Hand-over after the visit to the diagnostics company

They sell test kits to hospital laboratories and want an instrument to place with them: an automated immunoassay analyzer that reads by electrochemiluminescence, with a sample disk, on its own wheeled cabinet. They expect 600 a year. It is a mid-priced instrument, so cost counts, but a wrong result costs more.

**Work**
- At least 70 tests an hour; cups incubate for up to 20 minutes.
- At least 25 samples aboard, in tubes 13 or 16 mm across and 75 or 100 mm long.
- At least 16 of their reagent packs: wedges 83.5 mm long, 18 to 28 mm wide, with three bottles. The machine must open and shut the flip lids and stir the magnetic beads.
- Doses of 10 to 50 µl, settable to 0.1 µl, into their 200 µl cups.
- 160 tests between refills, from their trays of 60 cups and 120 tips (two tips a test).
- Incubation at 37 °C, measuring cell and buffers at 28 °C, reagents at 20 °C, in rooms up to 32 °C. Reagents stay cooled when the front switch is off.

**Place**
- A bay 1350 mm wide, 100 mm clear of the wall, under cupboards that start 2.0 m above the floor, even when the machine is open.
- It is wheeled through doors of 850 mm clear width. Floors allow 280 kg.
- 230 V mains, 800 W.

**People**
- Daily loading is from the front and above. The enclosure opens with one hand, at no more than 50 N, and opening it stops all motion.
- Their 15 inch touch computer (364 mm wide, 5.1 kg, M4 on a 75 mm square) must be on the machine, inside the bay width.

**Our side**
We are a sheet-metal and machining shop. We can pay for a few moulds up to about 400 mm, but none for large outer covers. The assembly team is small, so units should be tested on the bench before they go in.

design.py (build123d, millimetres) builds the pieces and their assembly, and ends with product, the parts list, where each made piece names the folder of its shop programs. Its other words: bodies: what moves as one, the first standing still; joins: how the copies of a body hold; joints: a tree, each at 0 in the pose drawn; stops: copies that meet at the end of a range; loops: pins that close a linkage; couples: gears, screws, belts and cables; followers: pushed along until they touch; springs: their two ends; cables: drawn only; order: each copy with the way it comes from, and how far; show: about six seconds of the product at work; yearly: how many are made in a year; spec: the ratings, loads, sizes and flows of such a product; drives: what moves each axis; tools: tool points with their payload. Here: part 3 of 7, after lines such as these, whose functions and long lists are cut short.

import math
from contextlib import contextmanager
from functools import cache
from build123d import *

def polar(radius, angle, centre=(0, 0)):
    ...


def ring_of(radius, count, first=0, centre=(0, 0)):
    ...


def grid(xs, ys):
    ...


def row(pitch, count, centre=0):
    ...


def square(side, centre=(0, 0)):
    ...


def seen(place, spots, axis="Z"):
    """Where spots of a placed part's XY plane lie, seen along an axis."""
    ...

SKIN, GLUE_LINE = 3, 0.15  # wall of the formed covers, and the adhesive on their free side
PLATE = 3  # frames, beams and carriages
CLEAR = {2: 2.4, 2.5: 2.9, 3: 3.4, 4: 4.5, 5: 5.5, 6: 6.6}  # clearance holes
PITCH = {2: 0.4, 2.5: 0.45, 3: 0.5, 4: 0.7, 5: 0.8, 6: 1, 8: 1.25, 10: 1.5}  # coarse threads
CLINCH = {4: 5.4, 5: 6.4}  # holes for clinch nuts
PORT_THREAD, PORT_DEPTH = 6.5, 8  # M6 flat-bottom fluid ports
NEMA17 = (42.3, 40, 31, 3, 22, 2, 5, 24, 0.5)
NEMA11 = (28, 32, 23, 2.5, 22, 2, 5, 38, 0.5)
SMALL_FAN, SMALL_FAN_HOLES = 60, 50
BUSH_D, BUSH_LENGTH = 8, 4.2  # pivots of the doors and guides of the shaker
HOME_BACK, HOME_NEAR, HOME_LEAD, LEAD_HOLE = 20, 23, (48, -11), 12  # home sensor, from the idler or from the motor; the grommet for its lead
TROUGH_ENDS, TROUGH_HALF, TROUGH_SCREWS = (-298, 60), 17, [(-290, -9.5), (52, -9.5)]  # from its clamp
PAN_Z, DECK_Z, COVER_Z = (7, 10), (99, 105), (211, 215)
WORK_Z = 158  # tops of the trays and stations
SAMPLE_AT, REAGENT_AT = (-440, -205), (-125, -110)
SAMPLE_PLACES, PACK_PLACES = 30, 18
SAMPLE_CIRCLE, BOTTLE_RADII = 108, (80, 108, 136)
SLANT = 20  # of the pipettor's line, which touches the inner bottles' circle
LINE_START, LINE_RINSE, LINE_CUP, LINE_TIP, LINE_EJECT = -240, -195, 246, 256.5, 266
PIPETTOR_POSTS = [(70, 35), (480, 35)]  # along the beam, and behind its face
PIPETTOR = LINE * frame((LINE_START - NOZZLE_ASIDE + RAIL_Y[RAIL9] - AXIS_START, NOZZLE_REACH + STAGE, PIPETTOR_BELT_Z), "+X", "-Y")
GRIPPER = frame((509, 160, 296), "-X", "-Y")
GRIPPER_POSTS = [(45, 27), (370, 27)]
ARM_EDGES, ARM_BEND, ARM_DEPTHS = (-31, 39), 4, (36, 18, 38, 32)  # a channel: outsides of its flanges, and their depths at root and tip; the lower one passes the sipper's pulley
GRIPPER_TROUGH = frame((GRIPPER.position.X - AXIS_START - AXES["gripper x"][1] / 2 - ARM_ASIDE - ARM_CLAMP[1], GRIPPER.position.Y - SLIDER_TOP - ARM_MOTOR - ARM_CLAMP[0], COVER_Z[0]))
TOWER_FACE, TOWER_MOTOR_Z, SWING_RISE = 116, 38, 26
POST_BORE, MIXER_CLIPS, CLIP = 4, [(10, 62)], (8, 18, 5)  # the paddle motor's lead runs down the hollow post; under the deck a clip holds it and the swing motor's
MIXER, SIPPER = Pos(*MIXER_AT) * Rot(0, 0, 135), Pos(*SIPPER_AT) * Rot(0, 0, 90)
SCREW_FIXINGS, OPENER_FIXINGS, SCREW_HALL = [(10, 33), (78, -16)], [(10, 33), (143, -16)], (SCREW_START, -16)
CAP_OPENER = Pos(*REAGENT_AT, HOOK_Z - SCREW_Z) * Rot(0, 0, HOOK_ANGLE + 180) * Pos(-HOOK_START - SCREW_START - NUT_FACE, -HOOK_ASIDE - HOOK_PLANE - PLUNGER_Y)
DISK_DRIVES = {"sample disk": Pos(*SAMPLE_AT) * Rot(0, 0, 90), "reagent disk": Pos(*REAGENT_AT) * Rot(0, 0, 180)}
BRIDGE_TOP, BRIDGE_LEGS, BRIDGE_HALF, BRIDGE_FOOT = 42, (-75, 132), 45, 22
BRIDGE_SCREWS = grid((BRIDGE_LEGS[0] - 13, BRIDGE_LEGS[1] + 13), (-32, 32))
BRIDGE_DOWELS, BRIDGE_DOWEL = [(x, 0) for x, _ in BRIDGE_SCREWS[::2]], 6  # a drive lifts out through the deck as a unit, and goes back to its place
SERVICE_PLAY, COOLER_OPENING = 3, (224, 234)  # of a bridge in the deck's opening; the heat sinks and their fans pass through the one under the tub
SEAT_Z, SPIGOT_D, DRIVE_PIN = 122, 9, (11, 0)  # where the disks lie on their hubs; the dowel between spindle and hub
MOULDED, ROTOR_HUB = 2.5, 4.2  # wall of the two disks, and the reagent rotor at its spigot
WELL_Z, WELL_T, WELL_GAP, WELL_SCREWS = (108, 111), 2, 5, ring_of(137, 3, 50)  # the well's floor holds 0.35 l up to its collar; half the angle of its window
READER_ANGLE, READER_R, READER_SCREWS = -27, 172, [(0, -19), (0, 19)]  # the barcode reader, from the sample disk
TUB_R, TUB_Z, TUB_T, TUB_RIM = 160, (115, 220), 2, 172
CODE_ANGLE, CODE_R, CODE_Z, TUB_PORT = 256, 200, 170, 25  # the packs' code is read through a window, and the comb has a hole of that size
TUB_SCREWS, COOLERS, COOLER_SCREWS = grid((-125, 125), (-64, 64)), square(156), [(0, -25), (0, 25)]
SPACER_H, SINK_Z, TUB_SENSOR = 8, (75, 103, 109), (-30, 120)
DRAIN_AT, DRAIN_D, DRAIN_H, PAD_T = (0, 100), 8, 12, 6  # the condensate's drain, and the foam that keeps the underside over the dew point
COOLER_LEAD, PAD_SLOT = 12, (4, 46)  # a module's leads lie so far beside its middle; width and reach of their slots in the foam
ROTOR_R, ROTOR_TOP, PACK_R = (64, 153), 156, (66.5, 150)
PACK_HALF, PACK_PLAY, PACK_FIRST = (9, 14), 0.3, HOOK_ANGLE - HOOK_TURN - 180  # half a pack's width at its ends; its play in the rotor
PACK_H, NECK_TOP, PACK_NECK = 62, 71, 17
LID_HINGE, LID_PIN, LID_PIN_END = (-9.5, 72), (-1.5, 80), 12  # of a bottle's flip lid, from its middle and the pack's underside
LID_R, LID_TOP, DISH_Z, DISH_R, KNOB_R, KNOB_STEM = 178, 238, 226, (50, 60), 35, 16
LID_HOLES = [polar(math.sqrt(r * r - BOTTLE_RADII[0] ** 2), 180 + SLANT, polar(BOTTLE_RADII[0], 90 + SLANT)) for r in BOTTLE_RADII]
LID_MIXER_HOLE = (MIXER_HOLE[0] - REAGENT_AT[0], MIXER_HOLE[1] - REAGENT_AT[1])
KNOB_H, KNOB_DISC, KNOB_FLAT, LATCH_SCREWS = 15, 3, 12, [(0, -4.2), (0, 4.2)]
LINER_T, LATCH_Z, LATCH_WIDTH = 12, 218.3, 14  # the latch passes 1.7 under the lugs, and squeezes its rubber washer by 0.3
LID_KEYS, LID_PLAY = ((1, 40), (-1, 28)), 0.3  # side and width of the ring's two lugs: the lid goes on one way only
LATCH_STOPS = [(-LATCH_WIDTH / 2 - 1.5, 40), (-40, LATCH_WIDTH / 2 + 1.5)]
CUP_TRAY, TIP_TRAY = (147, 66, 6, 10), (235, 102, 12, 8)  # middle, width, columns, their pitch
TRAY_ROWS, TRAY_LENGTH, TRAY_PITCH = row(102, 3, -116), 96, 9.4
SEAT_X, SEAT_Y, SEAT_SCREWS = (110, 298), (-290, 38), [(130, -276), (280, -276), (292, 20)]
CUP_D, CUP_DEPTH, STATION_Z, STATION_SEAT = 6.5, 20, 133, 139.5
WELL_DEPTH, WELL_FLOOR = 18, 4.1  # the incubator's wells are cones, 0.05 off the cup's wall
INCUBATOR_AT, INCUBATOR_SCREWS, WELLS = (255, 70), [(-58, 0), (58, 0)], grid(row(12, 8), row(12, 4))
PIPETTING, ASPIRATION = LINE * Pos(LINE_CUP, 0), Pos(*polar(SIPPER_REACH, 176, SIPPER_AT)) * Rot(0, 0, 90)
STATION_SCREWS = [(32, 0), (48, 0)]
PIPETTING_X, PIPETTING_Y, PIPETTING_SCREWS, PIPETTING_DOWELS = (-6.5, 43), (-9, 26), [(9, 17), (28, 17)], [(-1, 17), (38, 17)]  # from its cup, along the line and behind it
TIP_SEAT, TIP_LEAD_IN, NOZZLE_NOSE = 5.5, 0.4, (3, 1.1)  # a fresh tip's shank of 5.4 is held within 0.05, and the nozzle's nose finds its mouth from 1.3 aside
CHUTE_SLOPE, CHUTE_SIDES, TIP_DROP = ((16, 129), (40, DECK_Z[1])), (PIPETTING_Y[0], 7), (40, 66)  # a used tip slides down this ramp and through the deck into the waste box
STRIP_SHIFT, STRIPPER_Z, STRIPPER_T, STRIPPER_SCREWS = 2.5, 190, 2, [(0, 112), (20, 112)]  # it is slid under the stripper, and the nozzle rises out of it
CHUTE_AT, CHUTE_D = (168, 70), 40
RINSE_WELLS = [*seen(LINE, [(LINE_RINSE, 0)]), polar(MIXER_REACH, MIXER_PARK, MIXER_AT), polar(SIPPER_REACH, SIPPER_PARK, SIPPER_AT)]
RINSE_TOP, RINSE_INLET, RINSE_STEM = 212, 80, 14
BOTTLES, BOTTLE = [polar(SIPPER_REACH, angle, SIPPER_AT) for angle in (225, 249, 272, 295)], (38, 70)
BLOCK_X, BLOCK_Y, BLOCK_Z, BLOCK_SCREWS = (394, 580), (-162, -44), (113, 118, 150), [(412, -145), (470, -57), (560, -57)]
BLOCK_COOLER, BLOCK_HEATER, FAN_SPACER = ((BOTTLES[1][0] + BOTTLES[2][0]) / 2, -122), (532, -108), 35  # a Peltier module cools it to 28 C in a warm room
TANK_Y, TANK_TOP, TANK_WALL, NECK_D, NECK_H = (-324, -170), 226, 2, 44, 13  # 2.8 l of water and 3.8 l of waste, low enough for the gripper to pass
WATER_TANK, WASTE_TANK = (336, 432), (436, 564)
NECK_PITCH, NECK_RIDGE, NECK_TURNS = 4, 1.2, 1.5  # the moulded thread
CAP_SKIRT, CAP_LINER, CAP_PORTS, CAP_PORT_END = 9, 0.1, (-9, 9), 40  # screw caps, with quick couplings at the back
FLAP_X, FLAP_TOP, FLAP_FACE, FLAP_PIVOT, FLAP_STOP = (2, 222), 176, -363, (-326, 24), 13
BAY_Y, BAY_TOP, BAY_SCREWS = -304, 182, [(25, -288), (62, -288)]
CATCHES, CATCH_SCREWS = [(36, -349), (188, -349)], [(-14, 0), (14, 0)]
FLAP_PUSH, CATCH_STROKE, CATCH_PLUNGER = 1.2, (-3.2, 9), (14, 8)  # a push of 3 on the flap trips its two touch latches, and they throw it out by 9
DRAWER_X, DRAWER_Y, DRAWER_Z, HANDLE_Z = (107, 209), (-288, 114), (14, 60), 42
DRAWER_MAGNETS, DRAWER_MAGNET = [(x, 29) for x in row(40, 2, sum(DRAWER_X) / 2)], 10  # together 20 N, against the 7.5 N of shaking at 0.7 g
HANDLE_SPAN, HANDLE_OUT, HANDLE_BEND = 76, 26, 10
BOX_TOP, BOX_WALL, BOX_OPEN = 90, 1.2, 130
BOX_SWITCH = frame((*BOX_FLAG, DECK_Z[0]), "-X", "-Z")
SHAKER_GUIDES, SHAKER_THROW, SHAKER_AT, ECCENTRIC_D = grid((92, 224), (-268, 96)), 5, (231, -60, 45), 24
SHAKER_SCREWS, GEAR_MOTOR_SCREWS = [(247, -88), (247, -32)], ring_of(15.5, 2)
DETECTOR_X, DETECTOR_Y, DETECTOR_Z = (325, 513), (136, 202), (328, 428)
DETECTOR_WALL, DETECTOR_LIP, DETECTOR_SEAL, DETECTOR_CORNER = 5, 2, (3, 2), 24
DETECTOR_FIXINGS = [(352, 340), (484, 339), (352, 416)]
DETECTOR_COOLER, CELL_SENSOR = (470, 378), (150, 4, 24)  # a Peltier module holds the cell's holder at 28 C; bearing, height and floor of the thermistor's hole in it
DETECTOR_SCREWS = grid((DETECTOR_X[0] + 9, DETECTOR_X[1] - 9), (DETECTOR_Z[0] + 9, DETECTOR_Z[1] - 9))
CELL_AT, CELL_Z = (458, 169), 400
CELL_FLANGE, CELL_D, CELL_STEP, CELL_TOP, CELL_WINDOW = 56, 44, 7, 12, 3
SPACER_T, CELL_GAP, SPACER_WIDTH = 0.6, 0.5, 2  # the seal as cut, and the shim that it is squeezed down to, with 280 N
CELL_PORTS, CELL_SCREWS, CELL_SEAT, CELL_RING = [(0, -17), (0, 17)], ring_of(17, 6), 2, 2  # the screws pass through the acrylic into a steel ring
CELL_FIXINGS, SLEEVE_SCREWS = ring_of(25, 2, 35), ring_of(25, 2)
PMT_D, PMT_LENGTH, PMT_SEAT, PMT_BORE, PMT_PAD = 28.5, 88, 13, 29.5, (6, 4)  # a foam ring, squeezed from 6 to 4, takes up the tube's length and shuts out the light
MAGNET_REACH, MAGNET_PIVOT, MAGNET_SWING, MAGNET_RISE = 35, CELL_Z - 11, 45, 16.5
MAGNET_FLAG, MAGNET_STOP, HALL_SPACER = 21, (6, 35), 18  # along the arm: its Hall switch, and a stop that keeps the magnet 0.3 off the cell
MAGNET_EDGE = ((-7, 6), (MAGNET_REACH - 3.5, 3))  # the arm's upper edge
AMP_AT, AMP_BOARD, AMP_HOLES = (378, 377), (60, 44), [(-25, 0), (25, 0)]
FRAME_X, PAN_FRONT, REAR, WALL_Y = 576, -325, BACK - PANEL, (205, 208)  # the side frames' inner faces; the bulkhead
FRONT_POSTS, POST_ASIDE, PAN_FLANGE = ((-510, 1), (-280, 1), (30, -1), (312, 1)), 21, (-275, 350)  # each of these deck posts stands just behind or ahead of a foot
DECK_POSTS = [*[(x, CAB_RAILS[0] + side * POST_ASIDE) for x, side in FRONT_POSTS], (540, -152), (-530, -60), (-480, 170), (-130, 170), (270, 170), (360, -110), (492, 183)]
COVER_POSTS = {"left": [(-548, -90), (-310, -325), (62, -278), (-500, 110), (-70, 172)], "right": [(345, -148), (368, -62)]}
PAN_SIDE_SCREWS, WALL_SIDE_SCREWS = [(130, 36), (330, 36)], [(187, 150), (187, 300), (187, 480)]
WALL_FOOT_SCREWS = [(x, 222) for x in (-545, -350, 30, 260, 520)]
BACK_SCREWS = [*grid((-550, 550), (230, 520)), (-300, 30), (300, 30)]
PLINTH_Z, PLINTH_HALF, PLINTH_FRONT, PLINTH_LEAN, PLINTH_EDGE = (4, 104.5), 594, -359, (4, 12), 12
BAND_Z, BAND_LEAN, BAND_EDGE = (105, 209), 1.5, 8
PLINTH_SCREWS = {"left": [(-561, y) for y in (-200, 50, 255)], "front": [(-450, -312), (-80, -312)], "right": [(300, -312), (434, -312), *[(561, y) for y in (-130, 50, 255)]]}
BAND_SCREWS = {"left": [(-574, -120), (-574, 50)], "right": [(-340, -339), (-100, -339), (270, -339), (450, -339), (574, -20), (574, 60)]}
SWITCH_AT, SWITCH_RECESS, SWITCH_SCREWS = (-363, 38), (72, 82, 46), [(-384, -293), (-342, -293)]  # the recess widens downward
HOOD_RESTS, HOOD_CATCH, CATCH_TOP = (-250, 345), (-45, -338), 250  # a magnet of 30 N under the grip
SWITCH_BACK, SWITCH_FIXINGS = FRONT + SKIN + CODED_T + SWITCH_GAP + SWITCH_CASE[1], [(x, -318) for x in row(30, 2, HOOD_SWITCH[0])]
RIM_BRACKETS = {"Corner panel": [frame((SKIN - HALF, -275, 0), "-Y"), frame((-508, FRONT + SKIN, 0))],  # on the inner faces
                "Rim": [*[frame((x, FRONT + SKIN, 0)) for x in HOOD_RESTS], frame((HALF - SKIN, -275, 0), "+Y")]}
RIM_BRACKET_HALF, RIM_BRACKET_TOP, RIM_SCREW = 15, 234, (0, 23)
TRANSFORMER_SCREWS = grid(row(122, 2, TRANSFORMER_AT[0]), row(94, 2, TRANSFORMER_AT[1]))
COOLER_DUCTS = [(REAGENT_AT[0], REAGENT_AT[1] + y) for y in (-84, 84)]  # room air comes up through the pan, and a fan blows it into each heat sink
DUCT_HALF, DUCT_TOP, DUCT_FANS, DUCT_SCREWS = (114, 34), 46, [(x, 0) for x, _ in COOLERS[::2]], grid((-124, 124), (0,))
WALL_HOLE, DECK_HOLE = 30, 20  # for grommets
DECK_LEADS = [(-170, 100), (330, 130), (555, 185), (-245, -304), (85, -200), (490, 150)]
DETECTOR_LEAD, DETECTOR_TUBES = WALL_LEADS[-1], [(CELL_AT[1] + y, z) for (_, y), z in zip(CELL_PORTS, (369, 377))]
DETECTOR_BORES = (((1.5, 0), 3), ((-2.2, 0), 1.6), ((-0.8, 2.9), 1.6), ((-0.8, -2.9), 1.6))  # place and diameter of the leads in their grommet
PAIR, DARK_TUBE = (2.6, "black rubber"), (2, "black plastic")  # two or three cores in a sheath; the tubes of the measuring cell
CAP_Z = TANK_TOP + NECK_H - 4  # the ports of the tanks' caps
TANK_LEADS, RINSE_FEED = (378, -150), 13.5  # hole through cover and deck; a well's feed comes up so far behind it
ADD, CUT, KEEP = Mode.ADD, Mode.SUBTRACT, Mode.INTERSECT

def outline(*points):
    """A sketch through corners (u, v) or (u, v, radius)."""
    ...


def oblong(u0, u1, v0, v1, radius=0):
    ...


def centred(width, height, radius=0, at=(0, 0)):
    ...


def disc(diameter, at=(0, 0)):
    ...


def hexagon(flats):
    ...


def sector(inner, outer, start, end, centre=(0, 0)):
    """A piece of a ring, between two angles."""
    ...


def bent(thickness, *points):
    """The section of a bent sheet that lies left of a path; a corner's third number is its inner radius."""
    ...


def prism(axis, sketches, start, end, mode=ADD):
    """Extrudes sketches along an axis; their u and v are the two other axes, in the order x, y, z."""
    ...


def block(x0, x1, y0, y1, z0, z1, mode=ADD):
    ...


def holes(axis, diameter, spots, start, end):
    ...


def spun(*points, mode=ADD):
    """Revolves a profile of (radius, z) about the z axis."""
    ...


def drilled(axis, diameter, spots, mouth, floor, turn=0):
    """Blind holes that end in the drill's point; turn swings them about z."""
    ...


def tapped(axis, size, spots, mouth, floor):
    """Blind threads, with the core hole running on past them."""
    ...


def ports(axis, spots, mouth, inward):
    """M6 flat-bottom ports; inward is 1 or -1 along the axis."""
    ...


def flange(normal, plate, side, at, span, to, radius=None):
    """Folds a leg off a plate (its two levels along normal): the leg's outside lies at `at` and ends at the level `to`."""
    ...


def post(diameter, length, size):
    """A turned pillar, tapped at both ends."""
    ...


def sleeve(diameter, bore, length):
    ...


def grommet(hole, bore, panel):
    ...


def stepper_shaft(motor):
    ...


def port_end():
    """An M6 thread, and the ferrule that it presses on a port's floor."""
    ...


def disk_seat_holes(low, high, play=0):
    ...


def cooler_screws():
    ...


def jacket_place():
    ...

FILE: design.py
def make_tub_drain():
    """Flush with the tub's floor, and glued under it."""
    with BuildPart() as drain:
        spun((0, -DRAIN_H), (7.5, -DRAIN_H), (8, 0.5 - DRAIN_H), (8, 0), (DRAIN_D / 2 - 0.05, 0), (DRAIN_D / 2 - 0.05, TUB_T - 0.2), (0, TUB_T - 0.2))
        holes("Z", 5 - PITCH[5], [(0, 0)], -DRAIN_H, TUB_T)
        holes("Z", 5, [(0, 0)], -DRAIN_H, 7.5 - DRAIN_H)
    return drain.part


def make_tub_pad():
    """Closed-cell foam under the floor; the heat sinks squeeze it from 6 to 4, and so seal the modules in."""
    low, top = TUB_Z[0] - TUB_T - PAD_T, TUB_Z[0] - TUB_T
    (left, front), (right, rear), (width, reach) = *COOLERS[::3], PAD_SLOT
    with BuildPart() as foam:
        prism("Z", disc(2 * (TUB_R - 4)), low, top)
        prism("Z", [centred(40.6, 40.6, 1, spot) for spot in COOLERS], low, top, CUT)
        prism("Z", [oblong(*row(width, 2, x + COOLER_LEAD), *span) for x in (left, right) for span in ((front, front + reach), (rear - reach, TUB_R))], low, top, CUT)
        prism("Z", [oblong(*span, *row(width, 2, front + COOLER_LEAD)) for span in ((left, left + reach), (right - reach, right))], low, top, CUT)
        prism("Z", oblong(*row(2 * width, 2, TUB_SENSOR[0]), TUB_SENSOR[1] - 7, TUB_R), low, top, CUT)
        holes("Z", 5, cooler_screws(), low, top)
        for size, spots in ((36.4, [(0, 0)]), (12.4, TUB_SCREWS), (16.4, [DRAIN_AT])):
            holes("Z", size, spots, low, top)
    return foam.part


def make_tub_jacket():
    with BuildPart() as jacket:
        prism("Z", sector(TUB_R + TUB_T, TUB_R + TUB_T + 8, 3, 357), 0, 96)
        angle, level = CODE_ANGLE - jacket_place().orientation.Z, CODE_Z - jacket_place().position.Z
        prism("Z", sector(TUB_R, TUB_RIM, angle - 5, angle + 5), level - 15, level + 15, CUT)
    return jacket.part


def make_tub_window():
    with BuildPart() as pane:
        prism("Z", disc(TUB_PORT - 0.2), -1, 2)
    return pane.part


def lid_keys(play):
    return [centred(24 + 2 * play, width + 2 * play, 2 + play, (side * (TUB_R + 7.5), 0)) for side, width in LID_KEYS]

def make_tub_ring():
    with BuildPart() as ring:  # its bore centres the lid, its two lugs clock it, and the latch turns under them
        prism("Z", disc(2 * TUB_RIM), 0, 3)
        prism("Z", (disc(2 * TUB_R) - lid_keys(0)).face(), 0, 3, CUT)
    return ring.part


def make_insulating_spacer():
    return sleeve(12, CLEAR[4], SPACER_H)


def make_insulating_post():
    return sleeve(12, CLEAR[4], STATION_Z - DECK_Z[1])


def sink_section():
    low, base, top = SINK_Z
    fins = [p for x in row(7.25, 9) for p in ((x - 1, base), (x - 0.7, low), (x + 0.7, low), (x + 1, base))]
    return [*fins, (30, top), (-30, top)]


def make_heat_sink():
    with BuildPart() as sink:
        prism("X", outline(*sink_section()), -30, 30)
        holes("Z", 3, COOLER_SCREWS, SINK_Z[1], SINK_Z[2])
    return sink.part


def make_peltier_cooler():
    with BuildPart() as module:
        block(-20, 20, -20, 20, SINK_Z[2], TUB_Z[0] - TUB_T)
    return module.part


def pack_flank(r):
    return PACK_HALF[0] + (PACK_HALF[1] - PACK_HALF[0]) * (r - PACK_R[0]) / (PACK_R[1] - PACK_R[0])


def pack_guide(side):
    """A wall along a pack's flank, with draft and a lead-in."""
    floor, sections = SEAT_Z + MOULDED, []
    for z, near, far, start in ((floor - 0.5, 0, 2, 84), (ROTOR_TOP - 4, 0.3, 1.7, 85), (ROTOR_TOP - 1, 1.1, 1.65, 86)):
        corners = ((start, near), (ROTOR_R[1] - 1.8, near), (ROTOR_R[1] - 1.8, far), (start, far))
        sections.append(Wire.make_polygon([(r, side * (pack_flank(r) + PACK_PLAY + out), z) for r, out in corners]))
    return Solid.make_loft(sections, ruled=True)


def pack_places():
    return [Rot(0, 0, PACK_FIRST + 360 * k / PACK_PLACES) for k in range(PACK_PLACES)]


def make_reagent_rotor():
    floor, (inner, outer) = SEAT_Z + MOULDED, ROTOR_R
    with BuildPart() as rotor:
        spun((0, SEAT_Z), (outer + 0.6, SEAT_Z), (outer, ROTOR_TOP), (outer - 1.6, ROTOR_TOP), (outer - 2.2, floor), (inner + 2.2, floor), (inner + 1.6, ROTOR_TOP), (inner, ROTOR_TOP),
             (inner - 0.6, floor), (17, floor), (15, SEAT_Z + ROTOR_HUB), (0, SEAT_Z + ROTOR_HUB))
        guides = [pack_guide(side) for side in (-1, 1)]
        add([place * guide for place in pack_places() for guide in guides])
        holes("Z", 22, ring_of(125, PACK_PLACES, PACK_FIRST), SEAT_Z, floor)  # cold air rises here
        disk_seat_holes(SEAT_Z, SEAT_Z + 6)
    return rotor.part


def make_reagent_pack():
    with BuildPart() as pack:
        prism("Z", outline((PACK_R[0], -PACK_HALF[0], 2), (PACK_R[1], -PACK_HALF[1], 4), (PACK_R[1], PACK_HALF[1], 4), (PACK_R[0], PACK_HALF[0], 2)), 0, PACK_H)
        prism("Z", [disc(PACK_NECK, (r, 0)) for r in BOTTLE_RADII], PACK_H, NECK_TOP)
        prism("Z", [centred(4, 6, 1, (r + LID_HINGE[0] + 0.5, 0)) for r in BOTTLE_RADII], PACK_H, NECK_TOP)
        holes("Z", 13, [(r, 0) for r in BOTTLE_RADII], 2, NECK_TOP)
    return pack.part


def make_pack_lid():
    """A bottle's flip lid, which stays shut or upright; a horn carries the pin that the opener takes. Its snap hinge is drawn as a knuckle"""
    (hinge, level), (pin, height) = LID_HINGE, LID_PIN
    with BuildPart() as lid:
        prism("Z", disc(PACK_NECK), NECK_TOP, 2 * level - NECK_TOP)
        prism("Y", centred(4, 2 * (level - NECK_TOP), 0.99, (hinge + 1, level)), -3, 3)
        prism("Y", oblong(pin - 1.5, pin + 1.5, level, height + 1.5), 3, 7)
        prism("Y", disc(2.5, LID_PIN), 7, LID_PIN_END)
    return lid.part


def lid_profile():
    return [(LID_R, COVER_Z[1]), (LID_R - 1.5, LID_TOP, 7), (DISH_R[1], LID_TOP, 4), (DISH_R[0], DISH_Z, 4), (0, DISH_Z)]


def make_reagent_lid():
    with BuildPart() as lid:
        first, *rest = lid_profile()
        revolve(Plane.XZ * bent(SKIN, (first[0] + 0.13, first[1] - 2), *rest), Axis.Z)
        block(-200, 200, -200, 200, first[1] - 5, first[1], CUT)
        holes("Z", 12, [*LID_HOLES, LID_MIXER_HOLE], DISH_Z, LID_TOP)
        holes("Z", KNOB_STEM + 0.5, [(0, 0)], DISH_Z - SKIN, DISH_Z)
    return lid.part


def make_lid_strip():
    with BuildPart() as strip:
        band = Rot(0, 0, SLANT) * oblong(-200, 200, BOTTLE_RADII[0] - 15, BOTTLE_RADII[0] + 15)
        prism("Z", (band & disc(2 * LID_R - 24)).face(), 0, 2)
        holes("Z", 12, LID_HOLES, 0, 2)
    return strip.part


def make_lid_collar():
    return sleeve(26, 12, 3)


def make_lid_liner():
    with BuildPart() as liner:
        add(sleeve(2 * TUB_R - 6, 2 * DISH_R[1] + 12, LINER_T))
        holes("Z", 16, [*LID_HOLES, LID_MIXER_HOLE], 0, LINER_T)
    return liner.part


def make_lid_plate():
    """The lid's inner skin: it drops into the tub's ring, and holds the probe holes within 0.6 of their places."""
    with BuildPart() as plate:
        prism("Z", (disc(2 * (TUB_R - LID_PLAY)) - lid_keys(LID_PLAY)).face(), 0, SKIN)
        holes("Z", 14, [*LID_HOLES, LID_MIXER_HOLE], 0, SKIN)
        holes("Z", KNOB_STEM + 1, [(0, 0)], 0, SKIN)
        holes("Z", 3.05, LATCH_STOPS, 0, SKIN)
    return plate.part


def knob_blank():
    stem = LATCH_Z - DISH_Z
    with BuildPart() as blank:
        spun((0, stem), (KNOB_STEM / 2, stem), (KNOB_STEM / 2, 0), (KNOB_R, 0), (KNOB_R, KNOB_H - 1), (KNOB_R - 1, KNOB_H), (0, KNOB_H))
    return blank.part


def make_lid_knob():
    with BuildPart() as knob:
        add(knob_blank())
        for side in (1, -1):
            block(side * KNOB_FLAT, side * 40, -40, 40, KNOB_DISC, KNOB_H, CUT)
        tapped("Z", 3, LATCH_SCREWS, LATCH_Z - DISH_Z, LATCH_Z - DISH_Z + 7.5)
    return knob.part


def make_lid_latch():
    with BuildPart() as latch:
        prism("Z", centred(LATCH_WIDTH, 2 * TUB_R - 2, 4), -2, 0)
        holes("Z", CLEAR[3], LATCH_SCREWS, -2, 0)
    return latch.part


# ---------------------------------------------------------------- trays, incubator, stations, bottles and tanks
def make_tray_seat():
    plate = (DECK_Z[1], DECK_Z[1] + 2)
    with BuildPart() as seat:
        prism("Z", outline((SEAT_X[0] + 4, SEAT_Y[0] + 4), (SEAT_X[1], SEAT_Y[0] + 4), (SEAT_X[1], SEAT_Y[1] - 6, 4), (SEAT_X[0] + 4, SEAT_Y[1] - 6)), *plate)
        flange("Z", plate, "-X", SEAT_X[0], (SEAT_Y[0] + 6, -50), COVER_Z[0] - 1)
        flange("Z", plate, "-Y", SEAT_Y[0], (SEAT_X[0] + 6, SEAT_X[1]), 190)
        prism("Z", [centred(tray[1] - 19.6, TRAY_LENGTH - 15.6, 3, (tray[0], y)) for tray in (CUP_TRAY, TIP_TRAY) for y in TRAY_ROWS], *plate, CUT)
        holes("Z", CLEAR[4], SEAT_SCREWS, *plate)
    return seat.part


def tray(kind, collar):
    """A full tray as it is sold; its foot drops into the seat's window."""
    height, spots = WORK_Z - DECK_Z[1], grid(row(kind[3], kind[2]), row(TRAY_PITCH, 10))
    with BuildPart() as part:
        prism("Z", centred(kind[1] - 20, TRAY_LENGTH - 16, 3), 0, 2)
        prism("Z", centred(kind[1] - 2, TRAY_LENGTH, 4), 2, height)
        if collar:
            prism("Z", [Face(Wire.make_circle(3.5), [Wire.make_circle(2.4)]).moved(Pos(*spot)) for spot in spots], height, height + collar)
        else:
            holes("Z", 6.4, spots, height - CUP_DEPTH, height)
    return part.part


def make_cup_tray():
    return tray(CUP_TRAY, 0)


def make_tip_tray():
    return tray(TIP_TRAY, 8)


def station_screws(spots, low, top):
    holes("Z", CLEAR[4], spots, low, top)
    holes("Z", 8, spots, STATION_SEAT, top)


def make_incubator():
    with BuildPart() as part:
        prism("Z", centred(130, 54, 5), STATION_Z, WORK_Z)
        well = Solid.make_cone(WELL_FLOOR / 2, CUP_D / 2, WELL_DEPTH)
        add([Pos(*spot, WORK_Z - WELL_DEPTH) * well for spot in WELLS], mode=CUT)
        drilled("Z", WELL_FLOOR, WELLS, WORK_Z - WELL_DEPTH, WORK_Z - WELL_DEPTH - 0.5)
        station_screws(INCUBATOR_SCREWS, STATION_Z, WORK_Z)
    return part.part


def make_foil_heater():
    with BuildPart() as heater:
        block(-48, 48, -22, 22, -1, 0)
        block(-10, 10, -4, 4, -4, -1)  # thermistor and thermal fuse
    return heater.part


def make_cup_station():
    with BuildPart() as station:
        prism("Z", oblong(-9, 56, -11, 11, 5), STATION_Z, WORK_Z)
        drilled("Z", CUP_D, [(0, 0)], WORK_Z, WORK_Z - CUP_DEPTH)
        station_screws(STATION_SCREWS, STATION_Z, WORK_Z)
    return station.part


def tip_chute():
    """The chute's section; it is open above, at its end and at its foot."""
    (back, knee), (lip, foot) = CHUTE_SLOPE
    return outline((back, WORK_Z + 8), (back, knee, 5), (2 * lip - back, 2 * foot - knee), (2 * lip - back, WORK_Z + 8))


def make_pipetting_station():
    """A seat for the cup, one for a fresh tip, and a chute of its own for the used one."""
    seat = (LINE_TIP - LINE_CUP, 0)
    with BuildPart() as station:
        prism("Z", oblong(*PIPETTING_X, *PIPETTING_Y, 2), DECK_Z[1], WORK_Z)
        prism("Y", tip_chute(), *CHUTE_SIDES, CUT)
        drilled("Z", CUP_D, [(0, 0)], WORK_Z, WORK_Z - CUP_DEPTH)
        holes("Z", TIP_SEAT, [seat], DECK_Z[1], WORK_Z)
        add(Pos(*seat, WORK_Z - TIP_LEAD_IN) * Solid.make_cone(TIP_SEAT / 2, TIP_SEAT / 2 + TIP_LEAD_IN, TIP_LEAD_IN), mode=CUT)
        station_screws(PIPETTING_SCREWS, DECK_Z[1], WORK_Z)
        drilled("Z", 3.02, PIPETTING_DOWELS, DECK_Z[1], DECK_Z[1] + 7)
        tapped("Y", 3, STRIPPER_SCREWS, PIPETTING_Y[0], PIPETTING_Y[0] + 7)
    return station.part


def make_tip_stripper():
    """It closes the chute's side, and its top is bent over the chute."""
    edge, plate, top = LINE_EJECT - LINE_CUP + STRIP_SHIFT + 2.8, (PIPETTING_Y[0] - STRIPPER_T, PIPETTING_Y[0]), STRIPPER_Z + STRIPPER_T
    left, right, low = STRIPPER_SCREWS[0][0] - 5, TIP_DROP[1] - 12, DECK_Z[1] + 1
    with BuildPart() as stripper:
        prism("Y", outline((left, low, 2), (right, low, 2), (right, 140, 10), (edge + 18, top - 2 * STRIPPER_T - 4), (edge + 18, top - 2 * STRIPPER_T), (edge, top - 2 * STRIPPER_T), (edge, WORK_Z + 6, 3),
                           (CHUTE_SLOPE[0][0] - 3, WORK_Z, 3), (left, low + 12, 3)), *plate)
        flange("Y", plate, "+Z", top, (edge, edge + 18), CHUTE_SIDES[1])
        holes("Y", CLEAR[3], STRIPPER_SCREWS, *plate)
    return stripper.part


def make_assay_cup():
    with BuildPart() as cup:
        spun((0, -18), (2, -18), (3.2, 0), (4.6, 0), (4.6, 1), (3.5, 1), (3.5, 8), (2.9, 8), (1.5, -17.4), (0, -17.4))
    return cup.part


def make_waste_chute():
    return sleeve(CHUTE_D, CHUTE_D - 4, WORK_Z - DECK_Z[0])


def make_rinse_well():
    height = RINSE_TOP - DECK_Z[1]
    with BuildPart() as well:  # M10 stem, through which it drains
        spun((0, -RINSE_STEM), (4, -RINSE_STEM), (5, 1 - RINSE_STEM), (5, -2.5), (3.9, -2.5), (3.9, 0), (10, 0), (10, height - 0.5), (9.5, height), (0, height))
        drilled("Z", 14, [(0, 0)], height, 10)
        holes("Z", 4.2, [(0, 0)], -RINSE_STEM, 10)
        holes("Z", 5, [(0, 0)], -RINSE_STEM, 7.5 - RINSE_STEM)
        holes("Y", 5, [(0, RINSE_INLET)], 0, 11)  # rinse water comes in here
    return well.part


def make_bottle_block():
    low, floor, top = BLOCK_Z
    with BuildPart() as part:
        prism("Z", oblong(*BLOCK_X, *BLOCK_Y, 6), low, top)
        prism("Z", [centred(BOTTLE[0] + 1, BOTTLE[1] + 1, 7.5, spot) for spot in BOTTLES], floor, top, CUT)
        station_screws(BLOCK_SCREWS, low, top)
        holes("Z", CLEAR[3], seen(Pos(*BLOCK_COOLER), COOLER_SCREWS), low, top)
    return part.part


def make_system_bottle():
    with BuildPart() as bottle:
        prism("Z", centred(*BOTTLE, 8), 0, 108)
        fillet(bottle.edges().group_by(Axis.Z)[-1], 6)
        prism("Z", disc(24), 107, 120)
        prism("Z", centred(BOTTLE[0] - 2, BOTTLE[1] - 2, 7), 1, 102, CUT)
        holes("Z", 20, [(0, 0)], 100, 120)
    return bottle.part


def neck_thread(mouth, play=0, more=0):
    """The ridge on a neck whose mouth lies at a level, or its room in the cap, which runs on for so many more turns."""
    radius, turns = NECK_D / 2, NECK_TURNS + more
    low = mouth - 1.5 - NECK_PITCH * turns
    corners = [(-0.5, -1.4), (NECK_RIDGE + play, -0.5), (NECK_RIDGE + play, 0.5), (-0.5, 1.4)]
    with BuildPart(mode=Mode.PRIVATE) as ridge:
        with BuildLine() as path:
            Helix(NECK_PITCH, NECK_PITCH * (turns + play / 2), radius, (0, 0, low))
        with BuildSketch(Plane.XZ):
            add(outline(*[(radius + r, low + z + math.copysign(play, z)) for r, z in corners]))
        sweep(path=path.line, is_frenet=True)
    return Rot(0, 0, 90) * ridge.part  # its ends lie on the mould's parting line


def tank_body(width, inset, neck=0):
    height = TANK_TOP - PAN_Z[1]
    with BuildPart() as body:
        prism("Z", centred(width - 2 * inset, TANK_Y[1] - TANK_Y[0] - 2 * inset, 24 - inset), inset, height - inset)
        fillet(body.edges().group_by(Axis.Z)[0] + body.edges().group_by(Axis.Z)[-1], 10 - inset)
        prism("Z", disc(NECK_D - 2 * inset), height - inset, height + NECK_H + neck)
        if inset:
            fillet(body.edges().filter_by(lambda e: e.geom_type == GeomType.CIRCLE and abs(e.radius - NECK_D / 2 + inset) < 0.01).sort_by(Axis.Z)[0], inset)
        else:
            add(neck_thread(height + NECK_H))
    return body.part


def tank(span):
    with BuildPart() as part:
        add(tank_body(span[1] - span[0], 0))
        add(tank_body(span[1] - span[0], TANK_WALL), mode=CUT)
    return part.part


def make_water_tank():
    return tank(WATER_TANK)


def make_waste_tank():
    return tank(WASTE_TANK)


def tank_cap(float_top, dip):
    """A vented screw cap; the tank is lifted out by its bail, which is drawn folded and fixed"""
    bore, level = NECK_D / 2 + 0.15, CAP_Z - TANK_TOP - NECK_H
    with BuildPart() as cap:
        spun((0, 0), (bore, 0), (bore, -CAP_SKIRT), (bore + 3, -CAP_SKIRT), (bore + 3, 2.5, 1.5), (0, 2.5))
        prism("Z", bent(5, (-bore - 2, 2.5), (-42, 2.5, 3), (-42, -62, 12), (42, -62, 12), (42, 2.5, 3), (bore + 2, 2.5)), level - 2.5, level + 2.5)
        prism("Y", [disc(8, (x, level)) for x in CAP_PORTS], bore, CAP_PORT_END)  # self-sealing coupling of the hose, and the switch's plug
        add(neck_thread(-CAP_LINER, 0.1, 1), mode=CUT)
        prism("Z", disc(6, (10, 0)), float_top - 25, 0)
        prism("Z", disc(16, (10, 0)), float_top - 15, float_top)  # float switch
        prism("Z", disc(5, (-8, 0)), -dip, 0)
    return cap.part


# ---------------------------------------------------------------- solid waste
def make_waste_bay():
    plate, (left, right) = (BAY_Y, BAY_Y + 2), (FLAP_X[0] - 3, FLAP_X[1] + 3)
    with BuildPart() as bay:
        low, top, mouth = PAN_Z[1] + 4, BAY_TOP - 4, (DRAWER_X[0] - 6, DRAWER_X[1] + 3)
        prism("Y", outline((left + 4, low), (mouth[0], low), (mouth[0], DECK_Z[0] - 1, 4), (mouth[1], DECK_Z[0] - 1, 4), (mouth[1], low), (right - 4, low), (right - 4, top), (left + 4, top)), *plate)
        for side, x in (("-X", left), ("+X", right)):
            flange("Y", plate, side, x, (low + 2, 60), FLAP_PIVOT[0] - 6.5)
        flange("Y", plate, "-Z", PAN_Z[1], (left + 8, mouth[0] - 20), BAY_Y + 26)
        flange("Y", plate, "+Z", BAY_TOP, (left + 12, right - 12), CATCHES[0][1] - 7)
        holes("X", CLINCH[4], [FLAP_PIVOT], left, right)
        holes("X", 3, [(FLAP_PIVOT[0], FLAP_PIVOT[1] + FLAP_STOP)], left, right)
        holes("Z", CLEAR[4], BAY_SCREWS, PAN_Z[1], low)
        holes("Z", 3, [(x + u, y) for x, y in CATCHES for u, _ in CATCH_SCREWS], top, BAY_TOP)
    return bay.part


def make_flap():
    with BuildPart() as flap:
        prism("X", bent(SKIN, (FLAP_FACE, FLAP_TOP), (FLAP_FACE, BAND_Z[0], BAND_EDGE - SKIN), (FLAP_FACE + 13, BAND_Z[0])), *FLAP_X)
    return flap.part


def make_flap_skirt():
    with BuildPart() as skirt:
        prism("X", bent(SKIN, (plinth_face(PLINTH_Z[1] - 1), PLINTH_Z[1] - 1), (plinth_face(10), 10)), *FLAP_X)
    return skirt.part


def arc_slot(radius, width, start, end, centre):
    inner, outer = ([Vector(*polar(r, angle, centre)) for angle in (start, (start + end) / 2, end)] for r in (radius - width / 2, radius + width / 2))
    tips = [Vector(*polar(width / 2, angle + turn, polar(radius, angle, centre))) for angle, turn in ((start, -90), (end, 90))]
    return Face(Wire([Edge.make_three_point_arc(*three) for three in (inner, (inner[2], tips[1], outer[2]), outer[::-1], (outer[0], tips[0], inner[0]))]))


def make_flap_rib():
    inner, (y, z) = FLAP_FACE + SKIN, FLAP_PIVOT
    with BuildPart() as rib:
        prism("X", outline((inner, FLAP_TOP - 2), (inner, 114), (inner + 11, 114), (inner + 11, 102), (plinth_face(102, SKIN), 102), (plinth_face(14, SKIN), 14), (y + 20, 14, 10), (y + 20, z + 21, 18),
                           (y - 4, z + 30, 10), (y - 12, 120), (inner + 10, FLAP_TOP - 2, 6)), 0, 6)
        holes("X", 7.3, [FLAP_PIVOT], 0, 6)
        prism("X", arc_slot(FLAP_STOP, 5.7, 0.4, 89.6 + FLAP_PUSH, FLAP_PIVOT), 0, 6, CUT)
    return rib.part


def make_flap_catch():
    with BuildPart() as catch:
        block(-10, 10, -6, 26, -14, 0)
        block(-19, 19, -6, 6, -3, 0)
        prism("Y", centred(CATCH_PLUNGER[0] + 0.2, CATCH_PLUNGER[1] + 0.2, 0, (0, -8.5)), -6, 14 - CATCH_STROKE[0], CUT)
        holes("Z", CLEAR[3], CATCH_SCREWS, -3, 0)
    return catch.part


def make_catch_plunger():
    with BuildPart() as plunger:
        prism("Y", centred(*CATCH_PLUNGER, 1, (0, -8.5)), -10, 14)
    return plunger.part


def make_flap_strike():
    with BuildPart() as strike:
        prism("Y", centred(24, 10, 1), 0, 1)
    return strike.part


def make_shaker_plate():
    plate, (left, right) = (DRAWER_Z[0] - PLATE, DRAWER_Z[0]), (DRAWER_X[0] - 3.5, DRAWER_X[1] + 3.5)
    (x0, y0), (x1, y1) = SHAKER_GUIDES[0], SHAKER_GUIDES[-1]
    with BuildPart() as part:
        block(left + 7, right - 7, y0 - 16, DRAWER_Y[1] - 4, *plate)
        prism("Z", [oblong(x0 - 10, x1 + 10, y - 16, y + 14, 4) for y in (y0, y1)], *plate)
        for side, x, top in (("-X", left, 34), ("+X", right, SHAKER_AT[2] + 20)):
            flange("Z", plate, side, x, (y0 + 18, y1 - 20), top, ARM_BEND)
        flange("Z", plate, "+Y", DRAWER_Y[1] + PLATE, (left + 12, right - 12), 40, ARM_BEND)
        prism("Z", [centred(BUSH_D + 0.3, BUSH_D + 2 * SHAKER_THROW + 0.6, BUSH_D / 2 + 0.15, spot) for spot in SHAKER_GUIDES], *plate, CUT)
        prism("X", centred(ECCENTRIC_D + 0.2, 60, 3, (SHAKER_AT[1], SHAKER_AT[2] + 12)), right - PLATE, right, CUT)
        holes("Y", DRAWER_MAGNET + 0.2, DRAWER_MAGNETS, DRAWER_Y[1], DRAWER_Y[1] + PLATE)
    return part.part


def make_shaker_bracket():
    x, y, z = SHAKER_AT
    with BuildPart() as bracket:
        prism("Y", bent(PLATE, (x, z + 22), (x, PAN_Z[1]), (x + 26, PAN_Z[1])), y - 36, y + 36)
        holes("X", 12.3, [(y, z)], x, x + PLATE)
        holes("X", CLEAR[3], [(y + u, z + v) for u, v in GEAR_MOTOR_SCREWS], x, x + PLATE)
        holes("Z", CLEAR[4], SHAKER_SCREWS, PAN_Z[1], PAN_Z[1] + PLATE)
    return bracket.part


def make_gear_motor():
    with BuildPart() as unit:
        spun((0, -53), (17, -53), (17, -22), (18.5, -22), (18.5, 0), (6, 0), (6, 5.5), (3.05, 5.5), (3.05, -5), (0, -5))
        holes("Z", 3, GEAR_MOTOR_SCREWS, -5, 0)
    return unit.part


def make_gear_motor_shaft():
    return stepper_shaft((*NEMA17[:6], 6, 21, 0.5)) & Solid.make_cylinder(4, 30, Plane.XY.offset(-4.8))


def make_eccentric():
    with BuildPart() as cam:
        prism("Z", disc(ECCENTRIC_D, (-SHAKER_THROW, 0)), 0, 17)
        chamfer(cam.edges().filter_by(GeomType.CIRCLE), 0.4)
        holes("Z", 6.02, [(0, 0)], 0, 17)
        holes("X", 3, [(0, 6)], 0, ECCENTRIC_D)
    return cam.part


def make_waste_drawer():
    plate = (DRAWER_Z[0], DRAWER_Z[0] + 1)
    with BuildPart() as drawer:
        block(DRAWER_X[0] + 4, DRAWER_X[1] - 4, DRAWER_Y[0] + 4, DRAWER_Y[1] - 4, *plate)
        for side, x in zip(("-X", "+X"), DRAWER_X):
            flange("Z", plate, side, x, (DRAWER_Y[0] + 5, DRAWER_Y[1] - 5), DRAWER_Z[1] - 20, 3)
        for side, y, top in zip(("-Y", "+Y"), DRAWER_Y, (DRAWER_Z[1], DRAWER_Z[1] - 20)):
            flange("Z", plate, side, y, (DRAWER_X[0] + 5, DRAWER_X[1] - 5), top, 3)
        holes("Y", 5.2, [(x, HANDLE_Z) for x in row(HANDLE_SPAN, 2, sum(DRAWER_X) / 2)], DRAWER_Y[0], DRAWER_Y[0] + 1)
    return drawer.part


def make_drawer_handle():
    half = HANDLE_SPAN / 2
    with BuildPart() as handle:
        with BuildLine():
            FilletPolyline((-half, 1), (-half, -HANDLE_OUT), (half, -HANDLE_OUT), (half, 1), radius=HANDLE_BEND)
        with BuildSketch(Plane((-half, 1, 0), z_dir=(0, -1, 0))):
            Circle(2.5)
        sweep()
    return handle.part


def box_size():
    return DRAWER_X[1] - DRAWER_X[0] - 3, DRAWER_Y[1] - DRAWER_Y[0] - 3, BOX_TOP - DRAWER_Z[0] - 1


def box_body(inset, over=0):
    width, length, height = box_size()
    with BuildPart() as body:
        with BuildSketch(Plane.XY.offset(inset)):
            RectangleRounded(width - 8 - 2 * inset, length - 8 - 2 * inset, 12 - inset)
        extrude(amount=height - inset + over, taper=-3)
        fillet(body.edges().group_by(Axis.Z)[0], 6 - inset)
    return body.part


def make_waste_box():
    with BuildPart() as box:
        add(box_body(0))
        add(box_body(BOX_WALL), mode=CUT)
    return box.part


def make_waste_box_lid():
    width, length, _ = box_size()
    with BuildPart() as lid:
        prism("Z", centred(width + 2, length + 2, 8), 0, 1.5)
        prism("Z", oblong(4 - width / 2, width / 2 - 8, length / 2 - BOX_OPEN, length / 2 - 8, 10), 0, 1.5, CUT)
    return lid.part


# ---------------------------------------------------------------- detector
def magnet_axis():
    return CELL_AT[0] - MAGNET_REACH, MAGNET_PIVOT


def magnet_stop():
    (x0, y0), (x1, y1) = MAGNET_EDGE
    slope = (y1 - y0) / (x1 - x0)
    return magnet_axis()[0] + MAGNET_FLAG, MAGNET_PIVOT + y0 + slope * (MAGNET_FLAG - x0) + MAGNET_STOP[0] / 2 * math.hypot(1, slope)


def magnet_hall():
    return Pos(magnet_axis()[0] + MAGNET_FLAG, MAGNET_PIVOT - 0.5, PLATE + HALL_SPACER) * Rot(0, 0, -90)


def detector_room(wall):
    """The inside of the box, past the bosses in its corners."""
    (left, right), (low, top), cut = DETECTOR_X, DETECTOR_Z, DETECTOR_CORNER - (DETECTOR_WALL - wall) / 2
    half = [(right - cut, low + wall), (right - wall, low + cut), (right - wall, top - cut), (right - cut, top - wall)]
    return outline(*[(*p, 10) for p in half + [(left + right - x, z) for x, z in half[::-1]]])


def detector_cooler_screws():
    return [(DETECTOR_COOLER[0] + x, DETECTOR_COOLER[1] + z) for x, z in COOLER_SCREWS]


def make_detector_box():
    """Milled from the solid, so that it has no seam for light, and one temperature; y is up, and z stands off its back."""
    depth, right, top = DETECTOR_Y[1] - DETECTOR_Y[0], DETECTOR_X[1], DETECTOR_Z[1]
    with BuildPart() as box:
        prism("Z", oblong(*DETECTOR_X, *DETECTOR_Z, 4), 0, depth)
        prism("Z", detector_room(DETECTOR_WALL), PLATE, depth, CUT)
        prism("Z", detector_room(DETECTOR_LIP), depth - DETECTOR_SEAL[1], depth, CUT)
        tapped("Z", 4, DETECTOR_SCREWS, depth, depth - 8)
        holes("Z", CLEAR[4], DETECTOR_FIXINGS, 0, PLATE)
        holes("Z", 3, [*[(AMP_AT[0] + x, AMP_AT[1]) for x, _ in AMP_HOLES], magnet_stop(), *seen(magnet_hall(), [(8, 0)])], 0, PLATE)
        holes("Z", NEMA11[4] + 0.5, [magnet_axis()], 0, PLATE)
        holes("Z", CLEAR[2.5], square(NEMA11[2], magnet_axis()), 0, PLATE)
        holes("Z", CLEAR[3], detector_cooler_screws(), 0, PLATE)
        holes("Z", LEAD_HOLE, [DETECTOR_LEAD], 0, PLATE)
        holes("Y", PMT_BORE + 0.5, [(CELL_AT[0], DETECTOR_Y[1] - CELL_AT[1])], top - DETECTOR_WALL, top)
        holes("Y", CLEAR[3], [(CELL_AT[0] + x, DETECTOR_Y[1] - CELL_AT[1]) for x, _ in SLEEVE_SCREWS], top - DETECTOR_WALL, top)
        holes("X", DARK_TUBE[0], [(z, DETECTOR_Y[1] - y) for y, z in DETECTOR_TUBES], right - DETECTOR_WALL, right)  # the black tubes are a tight fit
    return box.part


def make_photomultiplier_pad():
    return sleeve(PMT_BORE - 0.5, 10, PMT_PAD[0])


def make_detector_seal():
    with BuildPart() as seal:
        prism("Z", detector_room(DETECTOR_LIP + 0.3), 0, DETECTOR_SEAL[0])
    return seal.part


def make_detector_grommet():
    with BuildPart() as plug:
        add(grommet(LEAD_HOLE, 8, PLATE))
        prism("Z", disc(8), -PLATE - 2, 2)
        prism("Z", [disc(d, spot) for spot, d in DETECTOR_BORES], -PLATE - 2, 2, CUT)
    return plug.part


def make_detector_cover():
    with BuildPart() as cover:
        prism("Y", oblong(*DETECTOR_X, *DETECTOR_Z, 4), DETECTOR_Y[0] - 1.5, DETECTOR_Y[0])
        holes("Y", CLEAR[4], DETECTOR_SCREWS, DETECTOR_Y[0] - 2, DETECTOR_Y[0])
    return cover.part


def make_cell_holder():
    height, radius = DETECTOR_Z[1] - DETECTOR_WALL - CELL_Z - CELL_STEP, CELL_FLANGE / 2 + 1
    with BuildPart() as holder:
        spun((CELL_D / 2 + 0.5, 0), (radius, 0), (radius, height), (PMT_BORE / 2, height), (PMT_BORE / 2, PMT_SEAT), (13, PMT_SEAT), (13, 11), (CELL_D / 2 + 0.1, 11), (CELL_D / 2 + 0.1, 0.4))
        holes("Z", 3, CELL_FIXINGS + SLEEVE_SCREWS, 0, height)
        drilled("X", 3, [(0, CELL_SENSOR[1])], radius, CELL_SENSOR[2], CELL_SENSOR[0])
    return holder.part

def make_cell_base():
    with BuildPart() as base:
        spun((11, 0), (CELL_FLANGE / 2, 0), (CELL_FLANGE / 2, CELL_STEP), (CELL_D / 2, CELL_STEP), (CELL_D / 2, CELL_TOP), (0, CELL_TOP), (0, CELL_TOP - 1.2), (7, CELL_TOP - 1.2), (7, 4))  # magnet pocket below
        ports("Z", CELL_PORTS, 0, 1)
        holes("Z", 1.2, CELL_PORTS, 0, CELL_TOP)
        holes("Z", CLEAR[2], CELL_SCREWS, 0, CELL_TOP)
        holes("Z", 5.5, CELL_SCREWS, 0, CELL_SEAT)
        holes("Z", CLEAR[3], CELL_FIXINGS, 0, CELL_STEP)
    return base.part


def channel(grow):
    """The diamond that the liquid runs through, or an outline so much outside it."""
    reach = CELL_PORTS[1][1] + 1 + grow
    half = [(0.8 + 0.87 * grow, -reach, grow), (3.2 + grow, 0, grow), (0.8 + 0.87 * grow, reach, grow)]
    return outline(*half, *[(-p[0], *p[1:]) for p in half[::-1]])


def make_cell_spacer():
    with BuildPart() as spacer:
        prism("Z", channel(SPACER_WIDTH), 0, SPACER_T)
        prism("Z", channel(0), 0, SPACER_T, CUT)
    return spacer.part


def make_cell_shim():
    with BuildPart() as shim:
        prism("Z", disc(CELL_D - 0.4), 0, CELL_GAP)
        prism("Z", channel(SPACER_WIDTH + 0.3), 0, CELL_GAP, CUT)
        holes("Z", CLEAR[2], CELL_SCREWS, 0, CELL_GAP)
    return shim.part


def make_cell_ring():
    with BuildPart() as ring:
        add(sleeve(CELL_D - 0.4, 16, CELL_RING))
        holes("Z", 2, CELL_SCREWS, 0, CELL_RING)
    return ring.part


def make_cell_window():
    with BuildPart() as window:
        prism("Z", disc(CELL_D - 0.4), 0, CELL_WINDOW)
        holes("Z", CLEAR[2], CELL_SCREWS, 0, CELL_WINDOW)
    return window.part


def foil(width, length):
    with BuildPart() as strip:
        block(-width / 2, width / 2, -length / 2, length / 2, 0, 0.1)
    return strip.part


def make_reference_electrode():
    with BuildPart() as electrode:
        port_end()
        block(-5, 5, -5, 5, 1, 15)
        prism("X", disc(11, (0, 9)), 5, 26)
        holes("Z", 2.2, [(0, 0)], -PORT_DEPTH, 15)
    return electrode.part


def make_photomultiplier():
    with BuildPart() as tube:
        spun((0, 0), (PMT_D / 2, 0, 1.5), (PMT_D / 2, PMT_LENGTH), (5, PMT_LENGTH), (5, PMT_LENGTH + 8), (0, PMT_LENGTH + 8))
    return tube.part


def make_photomultiplier_sleeve():
    top = PMT_PAD[1] + PMT_LENGTH + PMT_SEAT + CELL_Z + CELL_STEP - DETECTOR_Z[1]
    with BuildPart() as part:
        spun((PMT_BORE / 2, 0), (CELL_FLANGE / 2, 0), (CELL_FLANGE / 2, 3), (17, 3), (17, top + 3), (5.25, top + 3), (5.25, top), (PMT_BORE / 2, top))
        holes("Z", CLEAR[3], SLEEVE_SCREWS, 0, 3)
    return part.part


def make_magnet_arm():
    with BuildPart() as arm:
        tip = MAGNET_REACH
        prism("Z", outline((-7, -6, 5), (tip + 3.5, -3, 3), (tip + 3.5, MAGNET_RISE), (tip - 3.5, MAGNET_RISE), (*MAGNET_EDGE[1], 2.5), (*MAGNET_EDGE[0], 5)), -4, 4)
        holes("Z", NEMA11[6] + 0.02, [(0, 0)], -4, 4)
        holes("X", 3, [(0, 0)], -8, 0)
    return arm.part


def make_magnet_stop():
    with BuildPart() as stop:
        prism("Z", disc(MAGNET_STOP[0]), 0, MAGNET_STOP[1])
        prism("Z", disc(3), -6, 0)
        prism("Z", hexagon(2.5), MAGNET_STOP[1] - 3, MAGNET_STOP[1], CUT)
    return stop.part


# ---------------------------------------------------------------- frame
def reader_place():
    return Pos(*polar(READER_R, READER_ANGLE, SAMPLE_AT), DECK_Z[1]) * Rot(0, 0, READER_ANGLE)


def code_reader_place():
    return Pos(*polar(CODE_R, CODE_ANGLE, REAGENT_AT), DECK_Z[1]) * Rot(0, 0, CODE_ANGLE)


def rim_posts():
    return [spot for places in RIM_BRACKETS.values() for place in places for spot in seen(place, [RIM_SCREW])]


def cover_posts():
    return [*sum(COVER_POSTS.values(), []), *SWITCH_FIXINGS, HOOD_CATCH]


def trough_posts():
    return seen(GRIPPER_TROUGH, TROUGH_SCREWS)


def make_base_pan():
    edge, (left, right) = FRAME_X - 2 * PLATE, (FLAP_X[0] - 4, FLAP_X[1] + 4)
    with BuildPart() as pan:
        prism("Z", outline((-edge, PAN_FRONT, 45), (left, PAN_FRONT), (left, BAY_Y - 2, 3), (right, BAY_Y - 2, 3), (right, PAN_FRONT), (edge, PAN_FRONT, 45), (edge, REAR - 2 * PLATE), (-edge, REAR - 2 * PLATE)), *PAN_Z)
        for side, x in (("-X", -FRAME_X), ("+X", FRAME_X)):
            flange("Z", PAN_Z, side, x, PAN_FLANGE, 52)
        flange("Z", PAN_Z, "+Y", REAR, (-500, 500), 45)
        bridges = [spot for place in DISK_DRIVES.values() for spot in seen(place, BRIDGE_SCREWS)]
        holes("Z", 4, [*bridges, *sum(PLINTH_SCREWS.values(), []), *SHAKER_GUIDES, *SHAKER_SCREWS, *BAY_SCREWS, *SWITCH_SCREWS, *[spot for duct in COOLER_DUCTS for spot in seen(Pos(*duct), DUCT_SCREWS)], *cased_screws("Z")], *PAN_Z)
        holes("Z", 5, WALL_FOOT_SCREWS + TRANSFORMER_SCREWS, *PAN_Z)
        holes("Z", 3, square(SMALL_FAN_HOLES, BLOCK_COOLER), *PAN_Z)
        holes("Z", BRIDGE_DOWEL, [spot for place in DISK_DRIVES.values() for spot in seen(place, BRIDGE_DOWELS)], *PAN_Z)
        prism("Z", [centred(40, 6, 3, (BLOCK_COOLER[0], y)) for y in row(10, 4, BLOCK_COOLER[1])], *PAN_Z, CUT)
        holes("Z", CLEAR[4], [*tower_screws(MIXER), *tower_screws(SIPPER), *supply_screws()], *PAN_Z)
        holes("Z", CLEAR[5], DECK_POSTS, *PAN_Z)
        prism("Z", [centred(100, 6, 3, spot) for x, y in COOLER_DUCTS for spot in grid(row(110, 2, x), row(10, 6, y))], *PAN_Z, CUT)  # the coolers' air comes in here
        holes("X", 5, PAN_SIDE_SCREWS, -FRAME_X, FRAME_X)
        holes("Y", 4, BACK_SCREWS[4:], REAR - PLATE, REAR)
    return pan.part


def tower_opening(place):
    return place * outline((-31, -31, 30), (22, -31), (34, -26), (82, -26), (92, -54, 3), (TOWER_FACE + 6, -54, 3), (TOWER_FACE + 6, 33, 3), (92, 33, 3), (82, 26), (34, 26), (22, 31), (-31, 31, 30))


def beam_posts():
    return [*seen(PIPETTOR * Rot(-90, 0, 0), PIPETTOR_POSTS), *seen(GRIPPER * Rot(-90, 0, 0), GRIPPER_POSTS)]


def bridge_opening(place):
    return place * oblong(BRIDGE_LEGS[0] - BRIDGE_FOOT - SERVICE_PLAY, BRIDGE_LEGS[1] + BRIDGE_FOOT + SERVICE_PLAY, -BRIDGE_HALF - SERVICE_PLAY, BRIDGE_HALF + SERVICE_PLAY, 4)


def make_deck():
    edge, front, (left, right) = 588, -352, (FLAP_X[0] - 5, FLAP_X[1] + 5)
    side = [(edge, front, 58), (edge, 86), (FRAME_X - 4, 86, 3), (FRAME_X - 4, WALL_Y[0] - 4, 3)]
    with BuildPart() as deck:
        prism("Z", outline((left, front), (left, BAY_Y + 3, 3), (right, BAY_Y + 3, 3), (right, front), *side, *[(-p[0], *p[1:]) for p in side[::-1]]), *DECK_Z)
        prism("Z", centred(*COOLER_OPENING, 6, REAGENT_AT), *DECK_Z, CUT)
        windows = [*map(bridge_opening, DISK_DRIVES.values()), centred(66, 66, 4, BLOCK_COOLER), PIPETTING * oblong(*TIP_DROP, *CHUTE_SIDES, 2)]
        prism("Z", [*windows, tower_opening(MIXER), tower_opening(SIPPER), oblong(WATER_TANK[0] - 1, WASTE_TANK[1] + 1, TANK_Y[0] - 1, TANK_Y[1] + 1, 24)], *DECK_Z, CUT)
        holes("Z", 3, seen(PIPETTING, PIPETTING_DOWELS) + seen(BOX_SWITCH, [(8, 0)]), *DECK_Z)
        holes("Z", CHUTE_D + 0.2, [CHUTE_AT], *DECK_Z)
        holes("Z", DECK_HOLE, [*DECK_LEADS, TANK_LEADS], *DECK_Z)
        holes("Z", 6, [(x, y + RINSE_FEED) for x, y in RINSE_WELLS], *DECK_Z)
        holes("Z", 10.5, RINSE_WELLS, *DECK_Z)
        holes("Z", CLEAR[5], DECK_POSTS + beam_posts(), *DECK_Z)
        holes("Z", CLEAR[4], cover_posts() + rim_posts() + trough_posts() + seen(CAP_OPENER, OPENER_FIXINGS), *DECK_Z)
        stations = [*seen(ASPIRATION, STATION_SCREWS), *seen(PIPETTING, PIPETTING_SCREWS), *seen(Pos(*SAMPLE_AT) * Rot(0, 0, READER_ANGLE), WELL_SCREWS), *seen(MIXER, MIXER_CLIPS)]
        holes("Z", 4, [*sum(BAND_SCREWS.values(), []), *seen(Pos(*REAGENT_AT), TUB_SCREWS), *SEAT_SCREWS, *seen(Pos(*INCUBATOR_AT), INCUBATOR_SCREWS), *stations, *BLOCK_SCREWS,
                       *seen(reader_place(), READER_SCREWS), *seen(code_reader_place(), READER_SCREWS)], *DECK_Z)
    return deck.part


def make_deck_post():
    return post(20, DECK_Z[0] - PAN_Z[1], 5)


def make_cover_post():
    return post(12, COVER_Z[0] - DECK_Z[1], 4)


def make_rim_post():
    return post(12, COVER_Z[0] - 2 - DECK_Z[1], 4)
